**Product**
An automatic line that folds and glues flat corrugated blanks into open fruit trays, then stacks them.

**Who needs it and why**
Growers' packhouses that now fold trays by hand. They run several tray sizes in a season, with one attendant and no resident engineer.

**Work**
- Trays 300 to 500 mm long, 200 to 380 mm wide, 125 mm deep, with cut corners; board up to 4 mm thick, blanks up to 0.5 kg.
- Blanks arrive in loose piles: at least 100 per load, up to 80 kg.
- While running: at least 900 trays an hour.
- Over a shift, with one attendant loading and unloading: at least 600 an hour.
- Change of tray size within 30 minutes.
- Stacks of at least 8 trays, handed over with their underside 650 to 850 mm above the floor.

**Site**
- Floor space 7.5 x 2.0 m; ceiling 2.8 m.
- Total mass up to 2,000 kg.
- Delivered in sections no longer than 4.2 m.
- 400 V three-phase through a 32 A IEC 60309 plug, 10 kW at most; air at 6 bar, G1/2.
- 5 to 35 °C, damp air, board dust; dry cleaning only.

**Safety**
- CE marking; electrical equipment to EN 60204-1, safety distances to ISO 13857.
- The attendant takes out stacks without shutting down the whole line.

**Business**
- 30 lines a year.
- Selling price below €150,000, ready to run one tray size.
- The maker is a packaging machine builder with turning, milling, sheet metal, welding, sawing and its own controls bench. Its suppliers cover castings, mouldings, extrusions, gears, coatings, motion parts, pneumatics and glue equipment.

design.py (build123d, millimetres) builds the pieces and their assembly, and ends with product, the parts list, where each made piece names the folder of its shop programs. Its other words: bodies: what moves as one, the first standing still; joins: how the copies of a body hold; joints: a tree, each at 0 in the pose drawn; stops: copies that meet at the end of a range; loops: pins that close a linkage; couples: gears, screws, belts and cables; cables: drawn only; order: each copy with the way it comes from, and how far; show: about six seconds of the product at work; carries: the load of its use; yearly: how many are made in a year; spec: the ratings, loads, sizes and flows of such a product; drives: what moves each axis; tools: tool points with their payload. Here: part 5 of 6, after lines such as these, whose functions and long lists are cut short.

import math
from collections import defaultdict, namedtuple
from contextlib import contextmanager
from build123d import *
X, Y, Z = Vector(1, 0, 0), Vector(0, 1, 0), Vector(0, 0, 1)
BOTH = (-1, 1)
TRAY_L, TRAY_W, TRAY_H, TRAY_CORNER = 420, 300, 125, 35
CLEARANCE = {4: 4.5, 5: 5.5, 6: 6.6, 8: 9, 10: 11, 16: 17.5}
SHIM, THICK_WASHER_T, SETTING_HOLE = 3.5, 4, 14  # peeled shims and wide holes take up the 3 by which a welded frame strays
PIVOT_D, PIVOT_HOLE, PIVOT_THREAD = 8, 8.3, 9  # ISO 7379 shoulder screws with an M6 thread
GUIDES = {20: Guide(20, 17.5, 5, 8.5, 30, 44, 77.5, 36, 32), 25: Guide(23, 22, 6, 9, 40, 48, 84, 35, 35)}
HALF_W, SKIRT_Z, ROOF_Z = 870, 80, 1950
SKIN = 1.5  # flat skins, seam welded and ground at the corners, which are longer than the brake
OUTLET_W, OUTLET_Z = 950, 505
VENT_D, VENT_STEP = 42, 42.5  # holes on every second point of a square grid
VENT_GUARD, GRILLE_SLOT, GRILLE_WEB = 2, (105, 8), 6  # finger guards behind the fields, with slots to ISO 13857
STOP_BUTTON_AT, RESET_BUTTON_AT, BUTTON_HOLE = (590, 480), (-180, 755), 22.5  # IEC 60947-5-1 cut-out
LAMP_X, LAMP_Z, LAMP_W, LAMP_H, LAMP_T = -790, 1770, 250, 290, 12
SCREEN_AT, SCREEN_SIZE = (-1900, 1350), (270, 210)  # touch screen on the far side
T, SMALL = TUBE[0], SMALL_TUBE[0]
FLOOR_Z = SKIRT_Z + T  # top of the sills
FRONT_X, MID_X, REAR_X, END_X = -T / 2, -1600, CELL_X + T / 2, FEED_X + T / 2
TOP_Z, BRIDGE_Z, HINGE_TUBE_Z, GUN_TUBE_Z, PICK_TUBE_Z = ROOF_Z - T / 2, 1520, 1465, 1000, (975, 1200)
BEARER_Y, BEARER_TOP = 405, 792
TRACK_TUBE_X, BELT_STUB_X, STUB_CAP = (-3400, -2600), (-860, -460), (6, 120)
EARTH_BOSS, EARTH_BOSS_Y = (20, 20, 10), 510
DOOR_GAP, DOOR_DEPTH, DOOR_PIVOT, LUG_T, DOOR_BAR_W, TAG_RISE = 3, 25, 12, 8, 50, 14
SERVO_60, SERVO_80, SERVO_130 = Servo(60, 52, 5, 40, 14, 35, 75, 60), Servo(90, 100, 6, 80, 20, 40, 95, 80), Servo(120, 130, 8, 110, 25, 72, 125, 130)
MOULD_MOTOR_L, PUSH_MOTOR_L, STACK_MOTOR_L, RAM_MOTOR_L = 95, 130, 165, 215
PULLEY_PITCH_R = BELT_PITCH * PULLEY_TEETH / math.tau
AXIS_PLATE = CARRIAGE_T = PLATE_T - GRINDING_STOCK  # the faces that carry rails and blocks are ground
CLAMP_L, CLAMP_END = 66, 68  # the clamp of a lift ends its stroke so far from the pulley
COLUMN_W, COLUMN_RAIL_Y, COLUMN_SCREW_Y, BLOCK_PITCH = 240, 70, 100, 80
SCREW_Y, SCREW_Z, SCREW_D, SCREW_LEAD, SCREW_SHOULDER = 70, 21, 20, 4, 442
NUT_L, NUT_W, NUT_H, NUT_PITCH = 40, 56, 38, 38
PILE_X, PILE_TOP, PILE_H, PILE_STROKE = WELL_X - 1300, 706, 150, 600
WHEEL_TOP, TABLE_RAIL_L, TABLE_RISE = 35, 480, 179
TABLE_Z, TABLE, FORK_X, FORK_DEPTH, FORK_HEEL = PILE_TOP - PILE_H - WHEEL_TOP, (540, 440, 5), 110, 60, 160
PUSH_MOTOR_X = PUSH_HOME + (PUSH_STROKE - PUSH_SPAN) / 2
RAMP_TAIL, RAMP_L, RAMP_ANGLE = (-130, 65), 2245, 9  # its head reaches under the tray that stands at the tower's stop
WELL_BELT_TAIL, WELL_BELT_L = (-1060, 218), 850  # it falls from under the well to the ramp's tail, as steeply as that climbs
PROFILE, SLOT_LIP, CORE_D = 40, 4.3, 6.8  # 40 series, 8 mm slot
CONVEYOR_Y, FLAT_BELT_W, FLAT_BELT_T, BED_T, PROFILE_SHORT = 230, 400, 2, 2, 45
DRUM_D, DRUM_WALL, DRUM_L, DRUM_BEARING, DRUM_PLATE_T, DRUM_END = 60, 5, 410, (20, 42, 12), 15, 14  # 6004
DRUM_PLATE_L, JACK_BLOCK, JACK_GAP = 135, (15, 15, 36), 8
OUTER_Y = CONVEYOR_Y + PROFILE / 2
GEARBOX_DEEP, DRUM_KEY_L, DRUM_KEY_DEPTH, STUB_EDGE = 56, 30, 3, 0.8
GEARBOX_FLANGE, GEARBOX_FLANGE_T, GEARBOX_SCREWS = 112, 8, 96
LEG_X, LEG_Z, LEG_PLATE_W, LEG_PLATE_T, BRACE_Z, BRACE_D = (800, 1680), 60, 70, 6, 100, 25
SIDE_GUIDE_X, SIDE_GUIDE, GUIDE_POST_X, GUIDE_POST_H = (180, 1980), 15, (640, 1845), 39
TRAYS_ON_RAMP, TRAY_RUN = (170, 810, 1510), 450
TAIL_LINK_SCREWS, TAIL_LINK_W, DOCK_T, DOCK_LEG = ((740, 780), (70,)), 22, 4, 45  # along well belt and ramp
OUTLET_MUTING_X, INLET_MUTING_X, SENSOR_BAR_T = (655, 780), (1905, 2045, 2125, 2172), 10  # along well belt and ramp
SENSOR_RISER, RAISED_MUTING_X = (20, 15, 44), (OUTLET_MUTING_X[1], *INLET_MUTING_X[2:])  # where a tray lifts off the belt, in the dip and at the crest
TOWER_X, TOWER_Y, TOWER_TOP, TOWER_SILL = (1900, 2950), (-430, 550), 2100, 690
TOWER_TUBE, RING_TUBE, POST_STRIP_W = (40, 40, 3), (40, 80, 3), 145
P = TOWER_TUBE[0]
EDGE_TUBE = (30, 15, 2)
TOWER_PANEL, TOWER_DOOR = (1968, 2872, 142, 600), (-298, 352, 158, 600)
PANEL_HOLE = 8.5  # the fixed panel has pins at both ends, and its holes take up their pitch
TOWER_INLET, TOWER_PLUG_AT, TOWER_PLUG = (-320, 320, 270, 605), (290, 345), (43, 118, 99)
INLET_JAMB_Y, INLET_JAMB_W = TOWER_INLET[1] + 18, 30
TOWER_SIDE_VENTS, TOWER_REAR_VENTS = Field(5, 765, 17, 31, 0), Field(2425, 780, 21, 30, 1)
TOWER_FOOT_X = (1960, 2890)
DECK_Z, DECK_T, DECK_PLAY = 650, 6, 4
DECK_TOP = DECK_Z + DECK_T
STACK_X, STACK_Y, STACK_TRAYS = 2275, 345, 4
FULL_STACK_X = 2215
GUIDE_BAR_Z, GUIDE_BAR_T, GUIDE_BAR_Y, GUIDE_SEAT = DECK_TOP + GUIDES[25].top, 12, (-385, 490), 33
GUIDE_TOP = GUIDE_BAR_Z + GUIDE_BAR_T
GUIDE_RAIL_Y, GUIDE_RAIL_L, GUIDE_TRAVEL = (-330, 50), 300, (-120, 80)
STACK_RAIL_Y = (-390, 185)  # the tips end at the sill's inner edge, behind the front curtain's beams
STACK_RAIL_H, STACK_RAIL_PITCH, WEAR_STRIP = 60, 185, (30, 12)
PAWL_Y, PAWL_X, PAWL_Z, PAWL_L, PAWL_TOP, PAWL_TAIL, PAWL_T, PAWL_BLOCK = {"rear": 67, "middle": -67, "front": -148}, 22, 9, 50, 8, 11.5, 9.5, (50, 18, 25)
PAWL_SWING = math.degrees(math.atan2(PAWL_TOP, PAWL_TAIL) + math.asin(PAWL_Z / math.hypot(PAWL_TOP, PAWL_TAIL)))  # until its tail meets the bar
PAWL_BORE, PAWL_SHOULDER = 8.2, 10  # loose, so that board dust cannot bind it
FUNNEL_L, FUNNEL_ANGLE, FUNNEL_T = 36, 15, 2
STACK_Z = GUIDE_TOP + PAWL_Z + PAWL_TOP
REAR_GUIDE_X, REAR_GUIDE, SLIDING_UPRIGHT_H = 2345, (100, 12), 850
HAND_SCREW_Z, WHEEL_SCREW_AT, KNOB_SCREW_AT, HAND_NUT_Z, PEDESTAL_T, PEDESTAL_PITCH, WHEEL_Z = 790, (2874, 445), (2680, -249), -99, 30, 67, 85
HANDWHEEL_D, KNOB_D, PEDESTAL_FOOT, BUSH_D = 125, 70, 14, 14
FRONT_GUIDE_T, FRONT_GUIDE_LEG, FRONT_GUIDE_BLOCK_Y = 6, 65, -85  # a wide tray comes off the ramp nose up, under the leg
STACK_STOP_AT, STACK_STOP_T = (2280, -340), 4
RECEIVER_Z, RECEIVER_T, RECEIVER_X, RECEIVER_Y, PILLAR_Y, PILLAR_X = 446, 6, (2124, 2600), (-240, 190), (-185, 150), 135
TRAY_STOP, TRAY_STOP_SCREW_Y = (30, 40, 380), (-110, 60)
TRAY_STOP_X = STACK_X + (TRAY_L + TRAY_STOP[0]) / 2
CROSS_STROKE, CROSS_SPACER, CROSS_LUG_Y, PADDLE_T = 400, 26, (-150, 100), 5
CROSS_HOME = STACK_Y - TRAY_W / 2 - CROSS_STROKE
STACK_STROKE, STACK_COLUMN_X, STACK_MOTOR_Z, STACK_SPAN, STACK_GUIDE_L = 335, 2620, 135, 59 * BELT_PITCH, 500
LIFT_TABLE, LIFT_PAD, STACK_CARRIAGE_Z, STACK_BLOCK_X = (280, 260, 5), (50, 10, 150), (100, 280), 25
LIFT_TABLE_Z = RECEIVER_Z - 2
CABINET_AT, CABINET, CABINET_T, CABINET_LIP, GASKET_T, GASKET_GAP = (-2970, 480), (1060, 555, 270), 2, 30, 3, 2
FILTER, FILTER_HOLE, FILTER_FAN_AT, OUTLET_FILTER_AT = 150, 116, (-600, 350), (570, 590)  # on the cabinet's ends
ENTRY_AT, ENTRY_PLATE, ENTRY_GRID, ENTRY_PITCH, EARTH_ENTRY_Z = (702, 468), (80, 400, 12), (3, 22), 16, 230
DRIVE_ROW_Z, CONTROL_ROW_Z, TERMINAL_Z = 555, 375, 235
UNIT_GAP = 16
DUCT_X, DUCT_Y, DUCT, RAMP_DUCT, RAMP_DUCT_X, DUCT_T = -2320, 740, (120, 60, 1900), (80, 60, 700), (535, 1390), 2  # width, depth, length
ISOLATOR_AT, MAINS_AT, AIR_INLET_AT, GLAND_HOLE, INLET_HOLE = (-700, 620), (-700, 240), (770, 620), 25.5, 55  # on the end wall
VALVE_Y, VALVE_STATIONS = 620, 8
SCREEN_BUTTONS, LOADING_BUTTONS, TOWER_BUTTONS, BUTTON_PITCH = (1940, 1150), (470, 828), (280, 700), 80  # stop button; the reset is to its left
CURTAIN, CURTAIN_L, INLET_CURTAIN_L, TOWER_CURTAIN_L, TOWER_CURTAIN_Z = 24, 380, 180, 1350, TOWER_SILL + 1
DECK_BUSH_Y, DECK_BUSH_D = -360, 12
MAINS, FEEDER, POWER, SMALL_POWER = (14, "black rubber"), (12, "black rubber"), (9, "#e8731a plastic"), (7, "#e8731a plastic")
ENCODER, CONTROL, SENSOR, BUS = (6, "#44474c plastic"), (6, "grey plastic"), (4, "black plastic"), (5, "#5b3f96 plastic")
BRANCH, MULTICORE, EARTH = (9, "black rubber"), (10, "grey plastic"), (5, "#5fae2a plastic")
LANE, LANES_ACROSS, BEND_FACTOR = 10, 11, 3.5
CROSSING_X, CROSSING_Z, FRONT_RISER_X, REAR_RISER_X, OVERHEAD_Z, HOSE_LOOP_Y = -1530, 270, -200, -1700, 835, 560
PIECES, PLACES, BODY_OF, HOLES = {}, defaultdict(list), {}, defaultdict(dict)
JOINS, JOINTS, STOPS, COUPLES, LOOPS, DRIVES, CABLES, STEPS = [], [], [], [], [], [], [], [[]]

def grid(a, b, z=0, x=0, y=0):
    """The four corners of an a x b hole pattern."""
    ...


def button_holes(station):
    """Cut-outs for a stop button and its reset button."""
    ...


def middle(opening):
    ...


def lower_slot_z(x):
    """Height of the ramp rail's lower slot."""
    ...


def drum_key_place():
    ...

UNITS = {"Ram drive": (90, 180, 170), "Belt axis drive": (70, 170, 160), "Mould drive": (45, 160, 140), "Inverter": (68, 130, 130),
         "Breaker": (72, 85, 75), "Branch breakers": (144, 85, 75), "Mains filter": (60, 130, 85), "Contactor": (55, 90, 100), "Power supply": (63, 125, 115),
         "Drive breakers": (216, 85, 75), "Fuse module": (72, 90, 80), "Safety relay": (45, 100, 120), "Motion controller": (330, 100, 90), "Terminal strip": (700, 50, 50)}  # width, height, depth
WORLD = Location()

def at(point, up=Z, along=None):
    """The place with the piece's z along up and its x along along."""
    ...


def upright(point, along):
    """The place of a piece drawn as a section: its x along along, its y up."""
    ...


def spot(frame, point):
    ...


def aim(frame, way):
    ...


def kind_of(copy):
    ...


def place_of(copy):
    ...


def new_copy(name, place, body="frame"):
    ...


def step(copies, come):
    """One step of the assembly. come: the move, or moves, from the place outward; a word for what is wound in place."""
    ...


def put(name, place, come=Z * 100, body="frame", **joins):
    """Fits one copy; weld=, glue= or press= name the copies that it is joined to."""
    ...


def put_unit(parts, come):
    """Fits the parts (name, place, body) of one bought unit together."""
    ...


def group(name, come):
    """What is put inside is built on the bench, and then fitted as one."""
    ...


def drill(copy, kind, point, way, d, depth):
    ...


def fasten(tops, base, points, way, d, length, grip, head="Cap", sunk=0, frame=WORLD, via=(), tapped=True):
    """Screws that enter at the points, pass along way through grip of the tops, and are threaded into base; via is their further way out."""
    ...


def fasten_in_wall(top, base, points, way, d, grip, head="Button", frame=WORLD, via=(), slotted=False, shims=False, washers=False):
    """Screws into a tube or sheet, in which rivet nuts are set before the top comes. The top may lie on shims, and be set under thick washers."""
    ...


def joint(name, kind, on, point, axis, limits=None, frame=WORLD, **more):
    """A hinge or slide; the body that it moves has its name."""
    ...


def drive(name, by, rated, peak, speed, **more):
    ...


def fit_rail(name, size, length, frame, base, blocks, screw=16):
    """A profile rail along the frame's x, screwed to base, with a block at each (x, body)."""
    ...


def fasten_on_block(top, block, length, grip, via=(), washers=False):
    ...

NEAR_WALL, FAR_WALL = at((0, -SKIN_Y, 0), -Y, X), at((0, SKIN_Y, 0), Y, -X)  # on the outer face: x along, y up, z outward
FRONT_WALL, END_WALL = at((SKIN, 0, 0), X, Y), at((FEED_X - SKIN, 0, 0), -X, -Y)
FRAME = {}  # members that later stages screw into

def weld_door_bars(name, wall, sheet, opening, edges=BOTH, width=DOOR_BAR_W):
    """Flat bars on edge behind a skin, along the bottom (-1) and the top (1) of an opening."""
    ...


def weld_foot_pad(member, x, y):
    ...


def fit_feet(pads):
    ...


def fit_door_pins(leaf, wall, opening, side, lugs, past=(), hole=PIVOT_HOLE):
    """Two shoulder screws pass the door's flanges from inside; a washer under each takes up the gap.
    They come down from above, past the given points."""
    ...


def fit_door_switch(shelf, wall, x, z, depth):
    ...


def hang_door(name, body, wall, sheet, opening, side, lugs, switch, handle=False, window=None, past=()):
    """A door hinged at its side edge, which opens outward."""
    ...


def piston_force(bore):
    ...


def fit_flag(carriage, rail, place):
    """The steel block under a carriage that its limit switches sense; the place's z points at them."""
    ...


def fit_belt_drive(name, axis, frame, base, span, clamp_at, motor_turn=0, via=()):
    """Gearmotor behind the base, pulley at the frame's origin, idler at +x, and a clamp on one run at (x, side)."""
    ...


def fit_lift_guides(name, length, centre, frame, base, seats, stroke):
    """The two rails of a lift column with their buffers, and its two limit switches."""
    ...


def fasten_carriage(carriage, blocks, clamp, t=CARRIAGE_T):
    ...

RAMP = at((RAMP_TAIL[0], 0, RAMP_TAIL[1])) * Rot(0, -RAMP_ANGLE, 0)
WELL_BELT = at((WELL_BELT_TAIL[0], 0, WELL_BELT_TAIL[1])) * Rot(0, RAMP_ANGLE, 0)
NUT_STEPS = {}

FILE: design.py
def put_profile(name, place, length, come):
    """An extrusion, and next the slot nuts that are slid into it from its end."""
    copy = put(name, place, come)
    step([], aim(place, Z * length))
    NUT_STEPS[copy] = STEPS[-1][-1]["put"]
    return copy


def slot_nut(profile, mouth, way):
    NUT_STEPS[profile].append(new_copy("Slot nut", at(mouth + way * SLOT_LIP, -way, aim(place_of(profile), Z))))
    return NUT_STEPS[profile][-1]


def fasten_in_slot(tops, profile, points, way, length, grip, head="Cap", frame=WORLD):
    rib = SLOT_LIP - 1.2
    for point in points:
        nut = slot_nut(profile, spot(frame, Vector(point) + way * grip), aim(frame, way))
        for top in tops:
            drill(top, "plain", spot(frame, point), aim(frame, way), CLEARANCE[6], grip)
        fasten([], nut, [point], way, 6, length, grip + rib, head, frame=frame)


def build_conveyor(name, frame, length, beds, driven):
    """Two rails, slider beds, two drums and the belt; driven is the (end, side) that takes the gearmotor."""
    run, rails, shells = length - 2 * PROFILE_SHORT, [], []
    rails.append(put_profile(f"{name} rail", frame * at((PROFILE_SHORT, -CONVEYOR_Y, -PROFILE / 2), X), run, Y))
    centres = [PROFILE_SHORT + run * (k + 0.5) / beds for k in range(beds)]
    sheets = [put(f"{name} bed", frame * at((x, 0, 0), X), Y * 50) for x in centres]
    rails.append(put_profile(f"{name} rail", frame * at((PROFILE_SHORT, CONVEYOR_Y, -PROFILE / 2), X), run, Y * 50))
    for sheet, x in zip(sheets, centres):
        for side, rail in zip(BOTH, rails):
            points = [(x + s * (run / beds / 2 - 110), side * (CONVEYOR_Y - PROFILE / 2 - BED_T), 0) for s in BOTH]
            fasten_in_slot([sheet], rail, points, Y * side, 12, BED_T, "Button", frame)
    bodies = [name.lower() if end == driven[0] else f"{name.lower()} idler" for end in BOTH]
    for end, x, body in zip(BOTH, (0, length), bodies):
        plates = []
        with group(f"{body} drum", aim(frame, X * end * 120)):
            shells.append(put("Drum shell", frame * at((x, -DRUM_L / 2, 0), Y), body=body))
            stubs = [put("Drive stub" if (end, side) == driven else "Drum stub", frame * at((x, side * DRUM_L / 2, 0), Y * side), Y * side * 30, body, glue=shells[-1:]) for side in BOTH]  # retaining compound
            for side, stub in zip(BOTH, stubs):
                seat = frame * at((x, side * OUTER_Y, 0), Y * side)
                inner, outer = put_unit([("Drum bearing inner", seat, body), ("Drum bearing outer", seat)], Y * side * 80)
                JOINS.append([inner, stub, "press"])
                place = frame * at((x, side * (OUTER_Y + DRUM_PLATE_T), 0), -Y * side, -X * end)
                if (end, side) != driven:
                    plates.append(put("Drum plate", place, Y * side * 80))
                else:
                    plates.append(put("Drive plate", place, Y * side * 80, press=[outer]))
                    put("Drum key", place_of(stub) * drum_key_place(), aim(frame, X * 20), body, press=[stub])
        for side, rail, holder in zip(BOTH, rails, plates):
            fasten_in_slot([holder], rail, [(x - end * reach, side * (OUTER_Y + DRUM_PLATE_T), 0) for reach in (70, 118)], -Y * side, 25, DRUM_PLATE_T, frame=frame)
            if end != driven[0]:
                w, t, h = JACK_BLOCK
                centre = Vector(x - end * (DRUM_PLATE_L + JACK_GAP + w / 2), side * (OUTER_Y + t / 2), 0)
                jack = put("Jack block", frame * at(centre - Z * h / 2, Z, X * end), Y * side * 30)
                fasten_in_slot([jack], rail, [centre + Y * side * t / 2], -Y * side, 25, t, frame=frame)
                mouth = centre - X * end * w / 2 + Z * 9
                put("Jack nut", frame * at(mouth, -X * end, Z), Y * side * 30)
                fasten([], jack, [mouth], X * end, 6, 30, 0, sunk=w + JACK_GAP - 30, frame=frame)
        joint(body, "hinge", "frame", (x, 0, 0), Y, frame=frame)
    band = put(f"{name} band", frame * at((0, FLAT_BELT_W / 2, 0), -Y), "wound")  # slipped on from the side while the idler is slack
    lead = driven[0] > 0
    COUPLES.append({"follows": bodies[not lead], "drive": bodies[lead], "between": [shells[not lead], shells[lead]], "belt": band})
    return rails


def fit_belt_motor(body, frame, x, side, toward, holder, come):
    face = (x, side * (OUTER_Y + DRUM_PLATE_T), 0)
    place = frame * at(face, -Y * side, toward)
    motor = put_unit([("Belt motor", place), ("Belt motor hub", frame * at(face, -Y * side), body)], come)
    fasten(motor[:1], holder, grid(GEARBOX_SCREWS, GEARBOX_SCREWS, -GEARBOX_FLANGE_T)[:3], Z, 6, 20, GEARBOX_FLANGE_T, frame=place)  # the motor lies over the fourth corner
    drive(body, motor, 11, 18, 840)


def fit_muting_sensors(where, frame, rail, xs):
    """Photocells on the far rail look across the belt; a tray, which covers them in turn, mutes the light curtain."""
    top = PROFILE / 2 + SENSOR_BAR_T
    base = put(f"{where} sensor bar", frame * at((xs[0] - 25, CONVEYOR_Y, top - SENSOR_BAR_T / 2), X))
    fasten_in_slot([base], rail, [(x, CONVEYOR_Y, top) for x in (xs[0] + 32, xs[1] - 32)], -Z, 20, SENSOR_BAR_T, "Button", frame)
    for x in xs:
        fit_photocell(base, frame * at((x, CONVEYOR_Y + 10, top), Z, -X), thin=False, name="Muting sensor", raised=x in RAISED_MUTING_X)


def build_well_belt():
    with group("well belt", [Z * 90, X * 1450]):
        rails = build_conveyor("Well belt", WELL_BELT, WELL_BELT_L, 1, (-1, 1))
        fit_belt_motor("well belt", WELL_BELT, 0, 1, -X, "Drive plate-1", Y * 70)
        fit_muting_sensors("Outlet", WELL_BELT, rails[1], OUTLET_MUTING_X)
    for k, x in enumerate((BELT_STUB_X[0], BELT_STUB_X[1] - 42)):
        z = WELL_BELT_TAIL[1] - (x - WELL_BELT_TAIL[0]) * math.tan(math.radians(RAMP_ANGLE))
        for n, (side, rail) in enumerate(zip(BOTH, rails), 2 * k + 1):
            fasten_in_slot([f"Stub cap-{n}"], rail, [(x, side * (OUTER_Y + STUB_CAP[0]), z)], -Y * side, 16, STUB_CAP[0], "Button")


def build_ramp():
    with group("ramp", X * 400):
        rails = build_conveyor("Ramp", RAMP, RAMP_L, 2, (1, -1))
        for x in RAMP_DUCT_X:
            trunking = put("Ramp duct", RAMP * at((x, OUTER_Y, -PROFILE / 2), Y), Y * 60)
            fasten_in_slot([trunking], rails[1], [(x + s * 250, OUTER_Y + DUCT_T, 0) for s in BOTH], -Y, 12, DUCT_T, "Button", RAMP)
            put("Duct lid", place_of(trunking), Y * 30, snap=[trunking])
        fit_muting_sensors("Inlet", RAMP, rails[1], INLET_MUTING_X)
        earth = RAMP * at((RAMP_L - 125, CONVEYOR_Y, -1.5 * PROFILE), -Z)
        slot_nut(rails[1], earth.position, aim(RAMP, Z))
        FRAME["ramp earth"] = put("Earth stud", earth, aim(earth, Z * 30))
        legs, outside = {}, OUTER_Y + LEG_PLATE_T
        for name, x in zip(("Short leg", "Tall leg"), LEG_X):
            z, plates = lower_slot_z(x), []
            for side, rail in zip(BOTH, rails):
                with group(f"{name.lower()} {side}", -Z * 10 + Y * side * 80):
                    legs[x, side] = put_profile(name, at((x, side * CONVEYOR_Y, LEG_Z)), 100, Z)
                    plates.append(put("Leg plate", at((x, side * OUTER_Y, z), Y * side, -X * side), Y * side * 30))
                    fasten_in_slot(plates[-1:], legs[x, side], [(x, side * outside, z - 85)], -Y * side, 16, LEG_PLATE_T, "Button")
                    drill(legs[x, side], "tap", (x, side * CONVEYOR_Y, LEG_Z), Z, 8, 18)
                    with group(f"foot under {legs[x, side]}", -Z * 30):
                        put("Conveyor foot", at((x, side * CONVEYOR_Y, 0)))
                        put("Conveyor foot nut", at((x, side * CONVEYOR_Y, LEG_Z), -Z), Z * 30)
                fasten_in_slot(plates[-1:], rail, [(x, side * outside, z + rise) for rise in (0, PROFILE / math.cos(math.radians(RAMP_ANGLE)))], -Y * side, 16, LEG_PLATE_T, "Button")
            brace = put("Cross brace", at((x, PROFILE / 2 - CONVEYOR_Y, z - 45), Y), X * 60)
            for side, leg_plate in zip(BOTH, plates):
                fasten([leg_plate, legs[x, side]], brace, [(x, side * outside, z - 45)], -Y * side, 8, 60, PROFILE + LEG_PLATE_T, "Button")
        for side, rail in zip(BOTH, rails):
            brace = put("Long brace", at((LEG_X[0] + PROFILE / 2, side * CONVEYOR_Y, BRACE_Z), X), [-Z * 50, Y * side * 80])
            for end, x in zip(BOTH, LEG_X):
                fasten([legs[x, side]], brace, [(x + end * PROFILE / 2, side * CONVEYOR_Y, BRACE_Z)], -X * end, 8, 60, PROFILE, "Button", via=[X * end * 30, Y * side * 100])
            posts = [put("Guide post", RAMP * Pos(x, side * CONVEYOR_Y, PROFILE / 2)) for x in GUIDE_POST_X]
            top = PROFILE / 2 + GUIDE_POST_H + SIDE_GUIDE
            guide = put("Side guide", RAMP * at((SIDE_GUIDE_X[0], side * CONVEYOR_Y, top - SIDE_GUIDE / 2), X))
            for post, x in zip(posts, GUIDE_POST_X):
                fasten_in_slot([guide, post], rail, [(x, side * CONVEYOR_Y, top)], -Z, 65, GUIDE_POST_H + SIDE_GUIDE, frame=RAMP)
    for k, side in enumerate(BOTH, 1):
        link = put("Tail link", at((0, side * (OUTER_Y + LEG_PLATE_T / 2) + LEG_PLATE_T / 2, 0), -Y), Y * side * 30)
        for name, frame, xs in zip(("Well belt", "Ramp"), (WELL_BELT, RAMP), TAIL_LINK_SCREWS):
            fasten_in_slot([link], f"{name} rail-{k}", [(x, side * outside, -PROFILE) for x in xs], -Y * side, 16, LEG_PLATE_T, "Button", frame)


# ---- Tower

TOWER_FRONT, TOWER_RIGHT = at((0, TOWER_Y[0] - SKIN, 0), -Y, X), at((TOWER_X[1] + SKIN, 0, 0), X, Y)
TOWER_LEFT = at((TOWER_X[0] - SKIN, 0, 0), -X, -Y)
POST_X, POST_Y = (TOWER_X[0] + P / 2, TOWER_X[1] - P / 2), (TOWER_Y[0] + P / 2, TOWER_Y[1] - P / 2)
COLUMN_POST_X = STACK_COLUMN_X + AXIS_PLATE + SHIM + P / 2

def weld_tower():
    def lengthwise(name, y, z, onto):
        return put(name, at((TOWER_X[0] + P, y, z), X), X * 50, weld=onto)

    def across(name, x, z, onto, come=Y * 50):
        return put(name, at((x, TOWER_Y[0] + P, z), Y), come, weld=onto)

    low, centre = SKIRT_Z + P / 2, sum(TOWER_X) / 2
    left = [put("Tower front post", at((POST_X[0], POST_Y[0], SKIRT_Z)))]
    left_ties = [across("Tower tie", POST_X[0], low, left), across("Deck bearer", POST_X[0], DECK_Z - P / 2, left)]
    left.append(put("Tower post", at((POST_X[0], POST_Y[1], SKIRT_Z)), Y * 50, weld=left_ties))
    sills = [lengthwise("Tower sill", y, low, [post]) for y, post in zip(POST_Y, left)]
    rings = [lengthwise("Tower ring", y, TOWER_SILL - P, [post]) for y, post in zip(POST_Y, left)]
    bearers = [lengthwise("Pillar bearer", y, low, left_ties[:1]) for y in PILLAR_Y]
    top = lengthwise("Tower top rail", POST_Y[1], TOWER_TOP - P / 2, left[1:])
    right = [put(name, at((POST_X[1], POST_Y[k], SKIRT_Z), Z, -X), X * 50, weld=[sills[k], rings[k], *[top] * k]) for k, name in enumerate(("Tower front post", "Tower post"))]
    right_ties = [across("Tower tie", POST_X[1], low, right + bearers, X * 50), across("Deck bearer", POST_X[1], DECK_Z - P / 2, right, X * 50)]
    middle_bearer = across("Deck bearer", COLUMN_POST_X, DECK_Z - P / 2, rings, Z * 100)
    for y in (STACK_Y - COLUMN_SCREW_Y, STACK_Y + COLUMN_SCREW_Y):
        stub = put("Column stub", at((COLUMN_POST_X - P / 2, y, low), X), weld=right_ties[:1])
        put("Column post", at((COLUMN_POST_X, y, SKIRT_Z + P)), -X * 60, weld=[stub, middle_bearer])
    pads = [weld_foot_pad(sill, x, y) for sill, y in zip(sills, POST_Y) for x in TOWER_FOOT_X]
    boss = put("Earth boss", at((POST_X[0], STACK_Y + 55, SKIRT_Z + P)), weld=left_ties[:1])
    jambs = [put("Inlet jamb", at((TOWER_X[0] + LUG_T / 2, side * INLET_JAMB_Y, SKIRT_Z + P)), -X * 50, weld=left_ties) for side in BOTH]
    left_wall = put("Tower left wall", at((TOWER_X[0] - SKIN, 0, 0), X), -X * 50, weld=left + left_ties + jambs)
    with group("tower right wall", X * 80):
        wall = put("Tower right wall", at((TOWER_X[1], 0, 0), X), weld=right + right_ties)
        FRAME["tower door"] = weld_door_bars("Tower door bar", TOWER_RIGHT, wall, TOWER_DOOR)
    put("Tower rear wall", at((centre, TOWER_Y[1] + SKIN, 0), -Y), Y * 50, weld=[left[1], right[1], sills[1], top])
    with group("tower apron", -Y * 80):
        apron = put("Tower apron", at((centre, TOWER_Y[0], 0), -Y), weld=[left[0], right[0], sills[0], rings[0]])
        FRAME["tower panel"] = weld_door_bars("Panel bar", TOWER_FRONT, apron, TOWER_PANEL)
    w, h, _ = EDGE_TUBE
    for side, x, posts, sheet in zip(BOTH, TOWER_X, (left, right), (left_wall, wall)):
        tie = put("Edge tie", at((x - side * P, TOWER_Y[0] + h / 2, TOWER_TOP - w / 2), -X * side, Z), weld=posts[:1])
        edge = put("Edge tube", at((x - side * (POST_STRIP_W - w / 2), TOWER_Y[0] + h / 2, TOWER_SILL)), -X * side * 50, weld=[tie, rings[0]])
        put("Post strip", at((x + side * SKIN - POST_STRIP_W * (side > 0), TOWER_Y[0], TOWER_SILL), -Y), -Y * 50, weld=[posts[0], edge])
        put("Wall rim", at((x - side * w / 2, TOWER_Y[0] + P, TOWER_TOP - h / 2), Y), weld=[*posts, sheet])
    fit_feet(pads)
    for post in left + right:
        put("Post plug", place_of(post) * Pos(0, 0, TOWER_TOP - SKIRT_Z), Z * 30, press=[post])
    guards = [("side", TOWER_SIDE_VENTS, TOWER_LEFT, left_wall, -TOWER_SIDE_VENTS.middle), ("side", TOWER_SIDE_VENTS, TOWER_RIGHT, wall, TOWER_SIDE_VENTS.middle)]
    guards.append(("rear", TOWER_REAR_VENTS, at((centre, TOWER_Y[1] + SKIN, 0), Y, -X), "Tower rear wall-1", 0))
    for where, field, face, sheet, x in guards:
        place = face * Pos(x, field.bottom + (field.rows - 1) * VENT_STEP / 2, -SKIN - VENT_GUARD)
        put(f"Tower {where} vent guard", place, [aim(face, -Z * 70), Z * 1500], glue=[sheet])  # acrylic tape
    FRAME["tower earth"] = fit_earth_stud(boss)
    switch = fit_door_switch(FRAME["tower door"][0], TOWER_RIGHT, TOWER_DOOR[0] + 34, TOWER_DOOR[2], DOOR_DEPTH)
    hang_door("Tower door", "tower door", TOWER_RIGHT, wall, TOWER_DOOR, 1, FRAME["tower door"], switch, True)


def build_stack_lift():
    frame, face = at((STACK_COLUMN_X, STACK_Y, STACK_MOTOR_Z), -X, Z), STACK_COLUMN_X - GUIDES[20].top  # x runs up the column
    joint("stack lift", "slide", "frame", (face, STACK_Y, STACK_MOTOR_Z), Z, [0, STACK_STROKE])
    with group("stack column", [-X * 280, Z * 2100]):
        base = put("Stack column", frame * Pos(0, 0, -AXIS_PLATE))
        motor, clamp = fit_belt_drive("Stack", "stack lift", frame, base, STACK_SPAN, (CLAMP_END, 1))
        half_run = (BLOCK_PITCH + STACK_STROKE) / 2
        seats = [(k * BLOCK_PITCH - half_run, "stack lift") for k in range(2)]
        blocks = fit_lift_guides("Stack lift rail", STACK_GUIDE_L, STACK_BLOCK_X + half_run, frame, base, seats, STACK_STROKE)
    for k, side in enumerate(BOTH, 1):
        fasten_in_wall(base, f"Column post-{k}", [(x, side * COLUMN_SCREW_Y, 0) for x in (30, 235, 440)], -Z, 6, AXIS_PLATE, "Cap", frame, shims=True)
    with group("lift table", [-X * 20, Z * 2100]):
        carriage = put("Stack carriage", at((face, STACK_Y, STACK_CARRIAGE_Z[0]), -X, -Y), body="stack lift")
        arm = put("Lift arm", at((STACK_X, STACK_Y + 5, STACK_CARRIAGE_Z[0]), -Y), -X * 30, "stack lift", weld=[carriage])
        pad = put("Lift pad", at((STACK_X - LIFT_PAD[2] / 2, STACK_Y, LIFT_TABLE_Z - LIFT_TABLE[2] - LIFT_PAD[1] / 2), X), Z * 30, "stack lift", weld=[arm])
        table = put("Lift table", at((STACK_X, STACK_Y, LIFT_TABLE_Z - LIFT_TABLE[2])), Z * 30, "stack lift")
        fasten([table], pad, grid(110, 30, LIFT_TABLE_Z, STACK_X, STACK_Y), -Z, 5, 12, LIFT_TABLE[2], "Flat")
        fit_flag(carriage, 20, frame * at((CLAMP_END, 0, GUIDES[20].top), -Z))
    fasten_carriage(carriage, blocks, clamp)
    drive("stack lift", motor, 23000 / PULLEY_PITCH_R, 46000 / PULLEY_PITCH_R, 600, brake=True)  # 2.4 N m x 10


def build_receiver():
    under = RECEIVER_Z - RECEIVER_T
    pillars = []
    for k, y in enumerate(PILLAR_Y, 1):
        for side in BOTH:
            pillars.append(put("Pillar", at((STACK_X + side * PILLAR_X, y, SKIRT_Z + P))))
            fasten([f"Pillar bearer-{k}"], pillars[-1], [(STACK_X + side * PILLAR_X, y, SKIRT_Z)], Z, 8, 55, P)
    home = at((STACK_X, CROSS_HOME - 40, under - CROSS_SPACER))
    with group("receiving table", Z * 1800):
        cylinder = put_unit([("Cross cylinder", home), ("Cross slider", home, "cross pusher")], Z)
        paddle = put("Paddle", upright(spot(home, (0, 40, 13)), -Y), Z * 30, "cross pusher")
        fasten([paddle], cylinder[1], [(0, y, 13 + PADDLE_T) for y in (-22, 14)], -Z, 5, 12, PADDLE_T, "Button", frame=home)
        points = [(STACK_X + side * 45, y, RECEIVER_Z) for y in CROSS_LUG_Y for side in BOTH]
        for x, y, _ in points:
            put("Cylinder spacer", at((x, y, under - CROSS_SPACER)), Z * 30)
        table = put("Receiving table", at((0, 0, under)), -Y * 450)
        fasten([table], cylinder[0], points, -Z, 5, 40, RECEIVER_T + CROSS_SPACER, "Flat")
        stop = put("Tray stop", at((TRAY_STOP_X, -TRAY_STOP[2] / 2, RECEIVER_Z + TRAY_STOP[1] / 2), Y))
        fasten([], stop, [(TRAY_STOP_X, y, under) for y in TRAY_STOP_SCREW_Y], Z, 6, 16, RECEIVER_T, "Button")
        fit_photocell(stop, at((TRAY_STOP_X, -60, RECEIVER_Z + TRAY_STOP[1]), Z, Y), thin=False)  # a tray has arrived
    for pillar in pillars:
        fasten([table], pillar, [(0, 0, RECEIVER_Z - SKIRT_Z - P)], -Z, 5, 16, RECEIVER_T, "Flat", frame=place_of(pillar))
    joint("cross pusher", "slide", "frame", (0, 0, 0), Y, [0, CROSS_STROKE], home)
    drive("cross pusher", cylinder, piston_force(25), piston_force(25), 800)


def build_stack_guide(kind, where, side, body):
    """A bar with its upright, three pawls, and the rail along which the stack is drawn out."""
    out = X * side

    def point(x, y, z):
        return Vector(STACK_X + side * (TRAY_L / 2 + x), y, z)

    base = put(f"{kind} guide bar", at(point(0, 0, GUIDE_BAR_Z + GUIDE_BAR_T / 2), Z * side, out), body=body)
    post = put(f"{kind} upright", at(point(4 + PROFILE / 2, STACK_Y, GUIDE_TOP)), body=body)
    funnel = put("Funnel", upright(point(-0.5, STACK_Y, GUIDE_BAR_Z), out), -Z * 30, body)
    fasten([funnel, base], post, [point(4 + PROFILE / 2, STACK_Y + s * PROFILE / 2, GUIDE_BAR_Z - FUNNEL_T) for s in BOTH], Z, 8, 30, GUIDE_BAR_T + FUNNEL_T)
    put(f"{kind} upright strip", at(point(4, STACK_Y + PROFILE / 2, GUIDE_TOP), Z, -out), Z * 1450, body, snap=[post])
    y = sum(STACK_RAIL_Y) / 2
    rail = put("Stack rail", upright(point(5, y, GUIDE_TOP), -out), body=body)
    strip = put("Wear strip", at(point(-20, STACK_RAIL_Y[0], GUIDE_TOP + 3 + WEAR_STRIP[1] / 2), Y), body=body)
    fasten([strip, rail], base, [point(-20, y + k * STACK_RAIL_PITCH, GUIDE_TOP + 3 + WEAR_STRIP[1]) for k in (-1, 0, 1)], -Z, 5, 25, 3 + WEAR_STRIP[1], "Flat")
    for which, reach in PAWL_Y.items():
        (w, h, length), end, face, pawl_body = PAWL_BLOCK, BOTH[reach > 0], STACK_Y + reach, f"pawl {where} {which}"
        block = put("Pawl block", at(point(8 + w / 2, face, GUIDE_TOP + h / 2), -Y * end, out), body=body)
        fasten([block], base, [point(x, face - end * length / 2, GUIDE_TOP + h) for x in (36, 50)], -Z, 5, 25, h)
        pivot = point(PAWL_X, face, GUIDE_TOP + PAWL_Z)
        pawl = put("Pawl", upright(pivot + Y * end * PAWL_SHOULDER / 2, out), Z * 30, pawl_body)
        drill(block, "tap", pivot, -Y * end, 6, PIVOT_THREAD)
        put("Pawl pin", at(pivot, Y * end), Y * end * 30, body)
        joint(pawl_body, "hinge", body, pivot, Y * side, [0, round(PAWL_SWING - 0.1, 1)])
        STOPS.extend({"joint": pawl_body, "at": value, "between": [pawl, base]} for value in JOINTS[-1]["range"])
    return base


def fit_hand_screw(body, frame, carrier, riser, wheel, seat_z, length):
    """A pedestal on the deck, a lead screw with its wheel, and the nut on a riser of the guide."""
    turning, back = f"{body} screw", aim(frame, Z)
    post = put(riser, frame * at((0, seat_z - HAND_SCREW_Z, HAND_NUT_Z), Y), Z * 1400, body)
    with group(f"{body} pedestal", [Z, -back * 33, Z * 200, -back * 40, Z * 1300]):
        pedestal = put("Pedestal", frame * Pos(0, 0, 1))
        for z, way in ((1, -Z), (1 + PEDESTAL_T, Z)):
            put("Pedestal bush", frame * at((0, 0, z), way), aim(frame, way * 20), press=[pedestal])
        screw, nut = put_unit([("Hand screw", frame, turning), ("Hand screw nut", frame * Pos(0, 0, HAND_NUT_Z), body)], -back * 130)
        collar = put("Shaft collar", frame * Pos(0, 0, PEDESTAL_T + 2.1), back * 90, turning)
        fasten([], collar, [(0, 11, PEDESTAL_T + 8.1)], -Y, 5, 5, 0, "Set", frame=frame)
    fasten([pedestal], "Deck-1", [(s * PEDESTAL_PITCH / 2, DECK_TOP + PEDESTAL_FOOT - HAND_SCREW_Z, 1 + PEDESTAL_T / 2) for s in BOTH], -Y, 6, 20, PEDESTAL_FOOT, frame=frame)
    fasten([nut, post], carrier, [(s * NUT_PITCH / 2, NUT_H / 2, HAND_NUT_Z) for s in BOTH], -Y, 6, length, HAND_SCREW_Z + NUT_H / 2 - seat_z, sunk=3, frame=frame)
    grip = put(wheel, frame * Pos(0, 0, WHEEL_Z), back * 30, turning)
    fasten([], grip, [(0, 16, WHEEL_Z + 7)], -Y, 5, 10, 0, "Set", frame=frame)
    joint(turning, "hinge", "frame", (0, 0, PEDESTAL_T / 2), -Z, [travel * 360 / SCREW_LEAD for travel in GUIDE_TRAVEL], frame)
    joint(body, "slide", "frame", (0, 0, HAND_NUT_Z), Z, GUIDE_TRAVEL, frame)
    COUPLES.append({"follows": body, "drive": turning, "ratio": SCREW_LEAD / 360, "between": [nut, screw], "unit": True})
    STOPS.extend({"joint": body, "at": travel, "between": [nut, stop]} for travel, stop in zip(GUIDE_TRAVEL, (screw, pedestal)))


def build_deck():
    deck = put("Deck", at((STACK_X, STACK_Y, DECK_Z)), [Z * 20, X * 60, Z * 1500])
    STEPS[-1][-1]["turn"] = {"at": [TOWER_X[0] + DECK_PLAY, 0, DECK_Z], "axis": -Y, "angle": 30}  # tilted, it passes the walls' rims
    for k, x in enumerate((*POST_X, COLUMN_POST_X), 1):
        fasten_in_wall(deck, f"Deck bearer-{k}", [(x, y, DECK_TOP) for y in (-365, 150, 485)], -Z, 6, DECK_T, via=[X * (STACK_X - x), Z * 1500])
    left_x, right_x = (STACK_X + side * (TRAY_L / 2 + GUIDE_SEAT) for side in BOTH)
    seats = (*GUIDE_RAIL_Y, GUIDE_BAR_Y[1] - 20)
    for y in seats:
        put("Bar spacer", at((left_x, y, DECK_TOP)))
    with group("left stack guide", Z * 1500):
        fixed = build_stack_guide("Fixed", "left", -1, "frame")
    fasten([fixed], deck, [(left_x, y, GUIDE_TOP) for y in seats], -Z, 6, 60, GUIDE_TOP - DECK_TOP)
    shift = sum(GUIDE_TRAVEL) / 2
    blocks = [b for y in GUIDE_RAIL_Y for b in fit_rail("Side guide rail", 25, GUIDE_RAIL_L, at((right_x + shift, y, DECK_TOP)), deck, [(-shift, "side guide")], 20)]

    x, arm_z = KNOB_SCREW_AT[0], DECK_TOP + GUIDES[20].top + FRONT_GUIDE_T
    block, = fit_rail("Front guide rail", 20, GUIDE_RAIL_L, at((x, FRONT_GUIDE_BLOCK_Y - shift, DECK_TOP), Z, Y), deck, [(shift, "front guide")])
    front = put("Front guide", at((STACK_X, STACK_Y - TRAY_W / 2 - 1, arm_z), X, -Y), Z * 200, "front guide")
    fasten_on_block(front, block, 12, FRONT_GUIDE_T)
    with group("right stack guide", Z * 1500):
        sliding = build_stack_guide("Sliding", "right", 1, "side guide")
    for block in blocks:
        fasten_on_block(sliding, block, 20, GUIDE_BAR_T)
    fit_hand_screw("side guide", at((*WHEEL_SCREW_AT, HAND_SCREW_Z), X), sliding, "Side riser", "Handwheel", GUIDE_TOP, 110)
    fit_hand_screw("front guide", at((*KNOB_SCREW_AT, HAND_SCREW_Z), -Y), front, "Front riser", "Guide knob", arm_z, 120)
    drill("Deck bearer-3", "plain", (x - PEDESTAL_PITCH / 2, KNOB_SCREW_AT[1] - 1 - PEDESTAL_T / 2, DECK_Z), -Z, 8, TOWER_TUBE[2])  # clears the tip of a pedestal screw

    stop = put("Stack stop", upright((*STACK_STOP_AT, DECK_TOP), Y))
    fasten([stop], deck, [(26, STACK_STOP_T, s * 22) for s in BOTH], -Y, 6, 10, STACK_STOP_T, "Button", frame=place_of(stop))
    back = TOWER_Y[1] - P
    rear = put("Rear guide", at((REAR_GUIDE_X, back - REAR_GUIDE[1] / 2, RECEIVER_Z)), [-Y * 10, Z * 1700])
    for member, z in (("Tower ring-2", TOWER_SILL - P), ("Tower top rail-1", TOWER_TOP - P / 2)):
        fasten_in_wall(rear, member, [(REAR_GUIDE_X + s * 30, back - REAR_GUIDE[1], z) for s in BOTH], Y, 5, REAR_GUIDE[1], "Flat")


def dock_tower():
    """The guard round the ramp, the angles that tie the ramp to it, and the plug at which the tower is parted from the line."""
    face, slope = TOWER_X[0] - SKIN - DOCK_T, math.radians(RAMP_ANGLE)
    guard = put("Inlet guard", at((face, 0, 0), X), [-Z * 120, -X * 30, -Y * 800])
    for k, side in enumerate(BOTH, 1):
        fasten([guard, "Tower left wall-1"], f"Inlet jamb-{k}", [(face, side * INLET_JAMB_Y, TOWER_PLUG_AT[1] + s * 60) for s in BOTH], X, 6, 12, DOCK_T + SKIN, "Button")
        corner = Vector(face, side * CONVEYOR_Y, lower_slot_z(face) - PROFILE / 2 / math.cos(slope))
        bracket = put("Dock angle", upright(corner, X), -Z * 50)
        fasten([bracket], guard, [corner - X * DOCK_T - Z * 32], X, 6, 10, DOCK_T, "Button")
        fasten_in_slot([bracket], f"Ramp rail-{k}", [corner + aim(RAMP, (-32, 0, -DOCK_T))], aim(RAMP, Z), 14, DOCK_T, "Button")
    socket, _ = put_unit([(name, at((face, *TOWER_PLUG_AT), -X)) for name in ("Tower socket", "Tower plug")], -X * 30)
    fasten([socket], guard, grid(32, 130, 4), -Z, 4, 8, 4, "Button", frame=place_of(socket))


def build_tower():
    with group("tower", X * 400):
        weld_tower()
        for side, post, y in zip(BOTH, ("Tower front post-1", "Tower post-1"), POST_Y):
            fit_curtain("Inlet curtain", INLET_CURTAIN_L, post, at((POST_X[0], y - side * P / 2, TOWER_INLET[3] - INLET_CURTAIN_L), Z, -Y * side), [X * 150, Z * 1800])
        build_receiver()
        build_stack_lift()
        build_deck()
    fit_belt_motor("ramp", RAMP, RAMP_L, -1, -Z, "Drive plate-2", [-Y * 55, X * 75, -Y * 300])
    cover = put("Tower panel", TOWER_FRONT * Pos(*middle(TOWER_PANEL), 0), -Y * 100)
    for side in BOTH:  # the right pins are reached through the door; without them the panel swings on the left ones
        fit_door_pins(cover, TOWER_FRONT, TOWER_PANEL, side, FRAME["tower panel"], [(STACK_X, y, DECK_Z - 90) for y in (TOWER_Y[0] + 70, STACK_Y)], PANEL_HOLE)
    dock_tower()


# ---- Controls

DRIVE_ROW = ["Inverter"] * 3 + ["Mould drive"] * 4 + ["Belt axis drive"] * 2 + ["Ram drive"]
CONTROL_ROW = ["Breaker", "Mains filter", "Branch breakers", "Contactor", "Contactor", *["Safety relay"] * 3, "Motion controller"]
CABINET_ROWS = {DRIVE_ROW_Z: ["Power supply", "Fuse module", *DRIVE_ROW], CONTROL_ROW_Z: CONTROL_ROW, TERMINAL_Z: ["Drive breakers", "Terminal strip"]}
FAN_WALL, ENTRY_WALL = (at((CABINET_AT[0] + side * (CABINET[0] / 2 + SKIN), 0, 0), X * side, Y * side) for side in BOTH)


def fit_through_wall(front, back, wall, point, via, room=70):
    put(front, wall * Pos(*point, 0), aim(wall, Z * 40))
    put(back, wall * Pos(*point, -SKIN), [aim(wall, -Z * room), *via])


def fit_on_wall(name, sheet, wall, point, w, h):
    """A unit outside a sheet, screwed on from inside at the corners of w x h."""
    place = wall * Pos(*point, 0)
    fasten([sheet], put(name, place, aim(wall, Z * 40)), grid(w, h, -SKIN), Z, 4, 10, SKIN, "Button", frame=place)


def fit_earth_stud(boss):
    point = spot(place_of(boss), Z * EARTH_BOSS[2])
    drill(boss, "tap", point, -Z, 6, PIVOT_THREAD)
    return put("Earth stud", at(point), [Z * 80, X * 70 + Y * 50, Z * 2100])


def fit_photocell(base, place, via=(), thin=True, name="Photocell", raised=False):
    if raised:
        _, rise, length = SENSOR_RISER
        riser = put("Sensor riser", place * at((-length / 2, 0, rise / 2), X), aim(place, Z * 20))
        place = place * Pos(0, 0, rise)
    cell, points = put(name, place, [aim(place, Z * 20), *via]), [(side * 16, 0, 4) for side in BOTH]
    if thin:
        fasten_in_wall(cell, base, points, -Z, 4, 4, frame=place, via=via)
    elif raised:
        fasten([cell, riser], base, points, -Z, 4, 25, 4 + rise, "Button", frame=place)
    else:
        fasten([cell], base, points, -Z, 4, 12, 4, "Button", frame=place)


def fit_curtain(name, length, base, place, via=()):
    fasten_in_wall(put(name, place, [aim(place, X * 40), *via]), base, [(CURTAIN, 0, z) for z in (30, length - 30)], -X, 4, CURTAIN, "Cap", place, via)


def fit_supplies():
    inlet = put("Mains inlet", END_WALL * Pos(*MAINS_AT, 0), -X * 60)
    fasten(["End skin-1"], inlet, grid(60, 60, -SKIN), Z, 4, 8, SKIN, "Button", frame=place_of(inlet), via=[X * 70, Z * 800])
    fit_through_wall("Air inlet", "Air inlet nut", END_WALL, AIR_INLET_AT, [Z * 400])
    fit_through_wall("Isolator handle", "Isolator", END_WALL, ISOLATOR_AT, [Z * 400])
    FRAME["cell earth"] = fit_earth_stud("Earth boss-1")


def fit_cabinet():
    (x, y), (width, height, depth) = CABINET_AT, CABINET
    with group("control panel", [Z * 32, X * 40, Y * 530]):
        cabinet = put("Cabinet", at((x, y, FLOOR_Z + height / 2), -Y))
        fan_wall, entry_wall = (put(name, wall * Pos(0, 0, -SKIN), aim(wall, Z * 30), weld=[cabinet]) for name, wall in (("Cabinet fan wall", FAN_WALL), ("Cabinet entry wall", ENTRY_WALL)))
        fit_on_wall("Filter fan", fan_wall, FAN_WALL, FILTER_FAN_AT, FILTER - 25, FILTER - 25)
        fit_on_wall("Outlet filter", entry_wall, ENTRY_WALL, OUTLET_FILTER_AT, FILTER - 25, FILTER - 25)
        fit_on_wall("Cable entry", entry_wall, ENTRY_WALL, ENTRY_AT, ENTRY_PLATE[0] - 16, ENTRY_PLATE[1] - 20)
        fit_through_wall("Mains gland", "Gland nut", FAN_WALL, ISOLATOR_AT, [])
        put("Grommet", FAN_WALL * Pos(-EARTH_BOSS_Y, EARTH_ENTRY_Z, 0), -X * 30, press=[fan_wall])
        for z, row in CABINET_ROWS.items():
            left = x - (sum(UNITS[name][0] + UNIT_GAP for name in row) - UNIT_GAP) / 2
            for name in row:
                w, h, _ = UNITS[name]
                place, left = at((left + w / 2, y + CABINET_T, z), Y, -X), left + w + UNIT_GAP
                fasten_in_wall(put(name, place, Y * 200), cabinet, [(s * (w / 2 - 12), s * (h / 2 + 8), 3) for s in BOTH], -Z, 4, 3, frame=place)
    for k, tube_x in enumerate(TRACK_TUBE_X, 1):
        fasten_in_wall(cabinet, f"Track tube-{k}", [(tube_x, y + depth - back, FLOOR_Z + CABINET_T) for back in (45, 80)], -Z, 6, CABINET_T, via=[Z * 30, Y * 400])
    place = at((x, y + depth + GASKET_GAP, FLOOR_Z + height / 2), -Y)
    with group("cabinet lid", [Y * 10, Z * 35, Y * 200]):
        lid = put("Cabinet lid", place)
        gasket = put("Lid gasket", place, -Y * 30, glue=[lid])
    points = [(k * (width / 2 - 60), side * (height / 2 - 17), -SKIN) for k in (-1, 0, 1) for side in BOTH]
    for point in points:
        drill(gasket, "plain", spot(place, point), -Y, CLEARANCE[5], SKIN + GASKET_T)
    fasten_in_wall(lid, cabinet, points, Z, 5, SKIN + GASKET_GAP, frame=place, via=[Y * 15, Z * 35, Y * 200])
    trunking = put("Floor duct", at((DUCT_X + DUCT[2] / 2, DUCT_Y, FLOOR_Z)), [Z * 70, -Y * DUCT_Y, X * 2500])
    for member in ("Duct stub-1", "Guide tube-1", "Belt stub-4"):
        fasten_in_wall(trunking, member, [(place_of(member).position.X, DUCT_Y, FLOOR_Z + DUCT_T)], -Z, 6, DUCT_T, via=[Z * 60, -X * 50, Z * 1900])


def fit_controls():
    fit_through_wall("Stop button", "Contact block", FRONT_WALL, STOP_BUTTON_AT, [-Z * 50, -Y * 200, X * 200])
    fit_through_wall("Reset button", "Contact block", NEAR_WALL, RESET_BUTTON_AT, [-X * 200, -Y * 200])
    for wall, station, room in ((FAR_WALL, SCREEN_BUTTONS, 70), (END_WALL, LOADING_BUTTONS, 70), (TOWER_LEFT, TOWER_BUTTONS, 50)):
        for name, hole in zip(("Stop button", "Reset button"), button_holes(station)):
            fit_through_wall(name, "Contact block", wall, hole[:2], [Z * 1500], room)
    for name, base, place, half in (("Valve island", "Gun tube-1", at((MID_X + T / 2, VALVE_Y, GUN_TUBE_Z), X), 135), ("Air unit", "Inlet tube-1", at((END_X + T / 2, -590, BEARER_TOP - T / 2), X), 110)):
        fasten_in_wall(put(name, place, X * 50), base, [(s * half, 0, 5) for s in BOTH], -Z, 6, 5, frame=place)
    place = FAR_WALL * Pos(-SCREEN_AT[0], SCREEN_AT[1], 0)
    fasten(["Far skin-1"], put("Touch screen", place, Y * 60), grid(SCREEN_SIZE[0] - 20, SCREEN_SIZE[1] - 20, -SKIN), Z, 4, 8, SKIN, "Button", frame=place)
    for k, side in enumerate(BOTH, 1):
        fit_curtain("Light curtain", CURTAIN_L, f"Outlet jamb-{k}", at((-SMALL, side * (OUTLET_W + SMALL) / 2, OUTLET_Z - CURTAIN_L - 10), Z, -X))
        x = POST_X[k - 1] - side * P / 2
        fit_curtain("Tower curtain", TOWER_CURTAIN_L, f"Tower front post-{k}", at((x, POST_Y[0] + 6, TOWER_CURTAIN_Z), Z, -X * side), [Y * 5, Z * 1500])
    for x in (TOWER_X[0] + P + CURTAIN / 2, TOWER_X[1] - P - CURTAIN / 2, TOWER_X[0] + 2 * P):  # for the curtains and the buttons
        point = (x, DECK_BUSH_Y, DECK_TOP)
        drill("Deck-1", "plain", point, -Z, DECK_BUSH_D, DECK_T)
        put("Grommet", at(point), Z * 1500, press=["Deck-1"])
    fit_photocell("Feed bearer-1", at((PILE_X + 90, -BEARER_Y, BEARER_TOP - T), -Z, -X), [-Y * 220, Z * 1400])  # top of the pile
    fit_photocell("Gun tube-1", at((MID_X - T / 2, 0, GUN_TUBE_Z), -X, Y))  # glue trigger
    fit_photocell("Tower top rail-1", at((FULL_STACK_X, TOWER_Y[1] - P / 2, TOWER_TOP - P), -Z))  # stack is full
    put("Status lens", NEAR_WALL * Pos(LAMP_X, LAMP_Z, 0), -Y * 40, glue=["Near skin-1"])
    put("Lamp module", NEAR_WALL * at((LAMP_X, LAMP_Z, -SKIN), -Z), [Y * 100, Z * 300], glue=["Near skin-1"])


def load_work():
    """The pile on its table, three trays on the ramp and four in the tower."""
    put("Blank pile", at((PILE_X, 0, TABLE_Z + WHEEL_TOP)), -X * 2000, "pile")
    joint("pile", "slide", "pile lift", (PILE_X, 0, TABLE_Z + WHEEL_TOP), -X, [0, 700], loose=True)
    for k, x in enumerate(TRAYS_ON_RAMP, 1):
        put("Tray", RAMP * Pos(x, 0, DRUM_D / 2 + FLAT_BELT_T), [aim(RAMP, X * 250), Z * 300], f"tray {k}")
        ahead = {f"tray {n + 1}": TRAY_RUN for n in range(k, len(TRAYS_ON_RAMP))}
        joint(f"tray {k}", "slide", "frame", (x, 0, DRUM_D / 2 + FLAT_BELT_T), X, [0, TRAY_RUN], RAMP, loose=True, after=ahead)  # the belt carries it by friction
    below = []
    for k in range(STACK_TRAYS):
        below = [put("Tray", at((STACK_X, STACK_Y, STACK_Z + k * TRAY_H)), Z * 1400, "stack", rests=below)]
    joint("stack", "slide", "frame", (STACK_X, STACK_Y, STACK_Z), Z, [0, 1400], loose=True)


# ---- Cables and hoses

Port = namedtuple("Port", "body at way")
TAKEN = defaultdict(int)  # lanes and terminals given out so far


def next_free(what):
    TAKEN[what] += 1
    return TAKEN[what] - 1


def port(copy, point, way):
    return Port(BODY_OF[copy], spot(place_of(copy), point), aim(place_of(copy), way))


def terminal(copy):
    """The next free terminal on the face of a unit in the cabinet."""
    (w, h, depth), k = UNITS[kind_of(copy)], next_free(copy)
    across = max(2, int(0.7 * w // 16))
    return port(copy, ((k % across - (across - 1) / 2) * 15, 8 - 0.35 * h + k // across * 22, depth), Z)


def valve_port(station):
    return port("Valve island-1", (26 * (station - VALVE_STATIONS / 2), 24 * next_free(station) - 36, 70), Z)


def lay(kind, start, stations, end, rides=0):
    """A run from port to port. Each station (axis, value) takes it along that axis to that value; it then lines up with
    the end port, height last if that lies level. Its first `rides` corners move with the start's body."""
    (d, finish), corners = kind, [start.at]
    for axis, value in [*stations, *((a, end.at.dot(a)) for a in (X, Y, Z) if abs(a.dot(end.way)) < 0.5)]:
        target = value if axis is None else corners[-1] + axis * (value - corners[-1].dot(axis))
        if (target - corners[-1]).length < 2 * BEND_FACTOR * d + 1 and len(corners) > 1:
            corners.pop()  # too short for two bends: the leg before leans over
        corners.append(target)
    corners.append(end.at)
    through = [[start.body, start.at, start.way]]
    for k, (before, corner, after) in enumerate(zip(corners, corners[1:], corners[2:])):
        for neighbour, sign in ((before, -1), (after, 1)):
            way = (neighbour - corner).normalized()
            through.append([start.body if k < rides else end.body, corner + way * BEND_FACTOR * d, way * sign])
    CABLES.append({"d": d, "finish": finish, "through": [*through, [end.body, end.at, -end.way]]})


def to_cabinet(kind, start, stations, unit="Terminal strip-1", rides=0):
    """On from the last station through a free way of the entry plate to a unit in the cabinet."""
    k, (columns, rows) = next_free("entry"), ENTRY_GRID
    hole = spot(place_of("Cable entry-1"), Vector(k % columns - (columns - 1) / 2, k // columns - (rows - 1) / 2) * ENTRY_PITCH)
    drill("Cable entry-1", "plain", hole, X, kind[0] + 0.2, ENTRY_PLATE[2])
    outside = hole + X * (55 + k % 5 * LANE)
    lay(kind, start, [*stations, (X, outside.X), (None, outside), (None, hole - X * 35)], terminal(unit), rides)


def by_duct(kind, start, stations, unit="Terminal strip-1", rides=0):
    """On from the last station to a free lane of the floor duct, and along it to the cabinet."""
    k = next_free("floor duct")
    lane = [(Y, DUCT_Y + (k % LANES_ACROSS - LANES_ACROSS // 2) * LANE), (Z, FLOOR_Z + 12 + k // LANES_ACROSS * LANE)]
    to_cabinet(kind, start, [*stations, *lane], unit, rides)


def to_socket(kind, start, stations):
    """A lead or hose in the tower ends on a free contact of its socket."""
    k = next_free("socket")
    lay(kind, start, [*stations, (X, TOWER_X[0] + 135 - k // 3 * LANE)], port("Tower socket-1", ((k % 3 - 1) * 11, 45 - k // 3 * 12, 0), -Z))


def down_ramp(kind, start=None, stations=()):
    """From the tower's plug, or from a sensor on the ramp, down the trunking into the cell."""
    k = next_free("ramp duct")
    top, foot = (spot(RAMP, (x, OUTER_Y + 28 + k % 3 * 11, k // 3 * 12 - 42)) for x in (RAMP_DUCT_X[1] + 400, -20 - k // 3 * LANE))
    if start is None:
        start = port("Tower plug-1", ((k % 3 - 1) * 11, k // 3 * 12 - 18, TOWER_PLUG[2]), Z)
        stations = [(X, start.at.X - 50)]
    return kind, start, [*stations, (None, top), (None, foot), (Z, CROSSING_Z + k % 3 * LANE), (Y, 600), (X, BELT_STUB_X[1] - 20 - k * LANE)]


def servo_plugs(copy, size, motor_l, power):
    """The power and the encoder lead of a servo, with the offset at which each runs."""
    return [(kind, port(copy, (size.square / 2 + 12, 0, back - size.gear_l - motor_l), X), k * 14) for k, (kind, back) in enumerate(((power, 44), (ENCODER, 14)))]

def wire_cabinet():
    face, inside = ENTRY_AT[0], FAN_WALL.position.X
    cell_stud, ramp_stud, tower_stud = (port(FRAME[f"{unit} earth"], (0, 0, 22), Z) for unit in ("cell", "ramp", "tower"))
    lay(EARTH, port("Mains inlet-1", (0, -16, -30), -Z), [], cell_stud)
    lay(EARTH, cell_stud, [(Z, EARTH_ENTRY_Z), (X, inside + 35), (Y, face)], terminal("Terminal strip-1"))
    to_socket(EARTH, tower_stud, [(Z, 220)])
    by_duct(*down_ramp(EARTH))
    lay(EARTH, ramp_stud, [(None, ramp_stud.at + ramp_stud.way * 70)], tower_stud)
    lay(MAINS, port("Mains inlet-1", (0, 0, -30), -Z), [], port("Isolator-1", (0, -30, -85), -Y))
    lay(MAINS, port("Isolator-1", (0, 0, -100), -Z), [(X, inside + 70)], terminal("Breaker-1"))
    drives = [f"{name}-{DRIVE_ROW[:k + 1].count(name)}" for k, name in enumerate(DRIVE_ROW)]
    tower_drives = ["Inverter-3", "Belt axis drive-2"]
    stop_relay, cell_relay, tower_relay = (f"Safety relay-{k}" for k in (1, 2, 3))
    chains = [(MAINS, ["Breaker-1", "Mains filter-1", "Branch breakers-1"]),
              (FEEDER, ["Branch breakers-1", "Contactor-1", "Contactor-2", "Drive breakers-1"]),
              *((BRANCH, ["Drive breakers-1", unit]) for unit in drives),
              (BRANCH, ["Branch breakers-1", "Power supply-1", "Fuse module-1"]),
              (CONTROL, ["Fuse module-1", "Motion controller-1", "Terminal strip-1"]), (CONTROL, ["Fuse module-1", "Terminal strip-1"]),
              (CONTROL, ["Fuse module-1", *drives]),  # logic and brakes
              (CONTROL, ["Fuse module-1", stop_relay, cell_relay, tower_relay, "Motion controller-1"]),
              (SENSOR, [stop_relay, "Contactor-2", "Contactor-1"]),
              (CONTROL, [cell_relay, *(unit for unit in drives if unit not in tower_drives)]), (CONTROL, [tower_relay, *tower_drives]),  # safe stop, two channels
              *((CONTROL, [relay, "Terminal strip-1"]) for relay in (stop_relay, cell_relay, tower_relay)),
              (BUS, ["Motion controller-1", *drives[::-1]])]
    for kind, units in chains:
        for a, b in zip(units, units[1:]):
            lay(kind, terminal(a), [(Y, face)], terminal(b))
    lay(SENSOR, port("Filter fan-1", (-50, 0, 60), -Z), [(X, inside + 25), (Y, face + 15)], terminal("Fuse module-1"))


def wire_motors():
    for kind, plug, o in servo_plugs("Ram motor-1", SERVO_130, RAM_MOTOR_L, POWER):
        by_duct(kind, plug, [(X, FRONT_RISER_X - o), (Y, 660), (Z, CROSSING_Z + 30 + o), (X, -620 - o)], "Ram drive-1")
    routes = [[(Z, 620), (X, CROSSING_X), (Z, CROSSING_Z)], [(Z, 620), (X, -660), (Z, CROSSING_Z + 60)],
              [(Z, 680), (X, CROSSING_X - 20), (Z, CROSSING_Z + 30)], [(Z, 680), (Y, 520), (Z, CROSSING_Z + 60), (X, -700)]]
    for k, (stations, rides) in enumerate(zip(routes, (0, 0, 2, 2)), 1):
        for kind, plug, o in servo_plugs(f"Mould motor-{k}", SERVO_60, MOULD_MOTOR_L, SMALL_POWER):
            by_duct(kind, plug, [(axis, value + o) for axis, value in stations], f"Mould drive-{k}", rides)
    for kind, plug, o in servo_plugs("Pusher motor-1", SERVO_80, PUSH_MOTOR_L, POWER):
        to_cabinet(kind, plug, [(X, PUSH_MOTOR_X - 130 - o), (Z, OVERHEAD_Z), (Y, DUCT_Y + o)], "Belt axis drive-1")
    for kind, plug, o in servo_plugs("Stack motor-1", SERVO_80, STACK_MOTOR_L, POWER):
        to_socket(kind, plug, [(Z, 240 + o), (Y, TOWER_Y[1] - 55)])
        by_duct(*down_ramp(kind), "Belt axis drive-2")
    by_duct(POWER, port("Pile motor-1", (120, 142.5, -75), Y), [(Z, 1070), (X, REAR_RISER_X - 30)], "Inverter-1")
    by_duct(SMALL_POWER, port("Belt motor-1", (110, 90, -GEARBOX_DEEP - 2), -Z), [(Y, 420), (Z, CROSSING_Z - 20)], "Inverter-2")
    to_socket(SMALL_POWER, port("Belt motor-2", (110, 90, 2), Z), [(Y, 0)])
    by_duct(*down_ramp(SMALL_POWER), "Inverter-3")
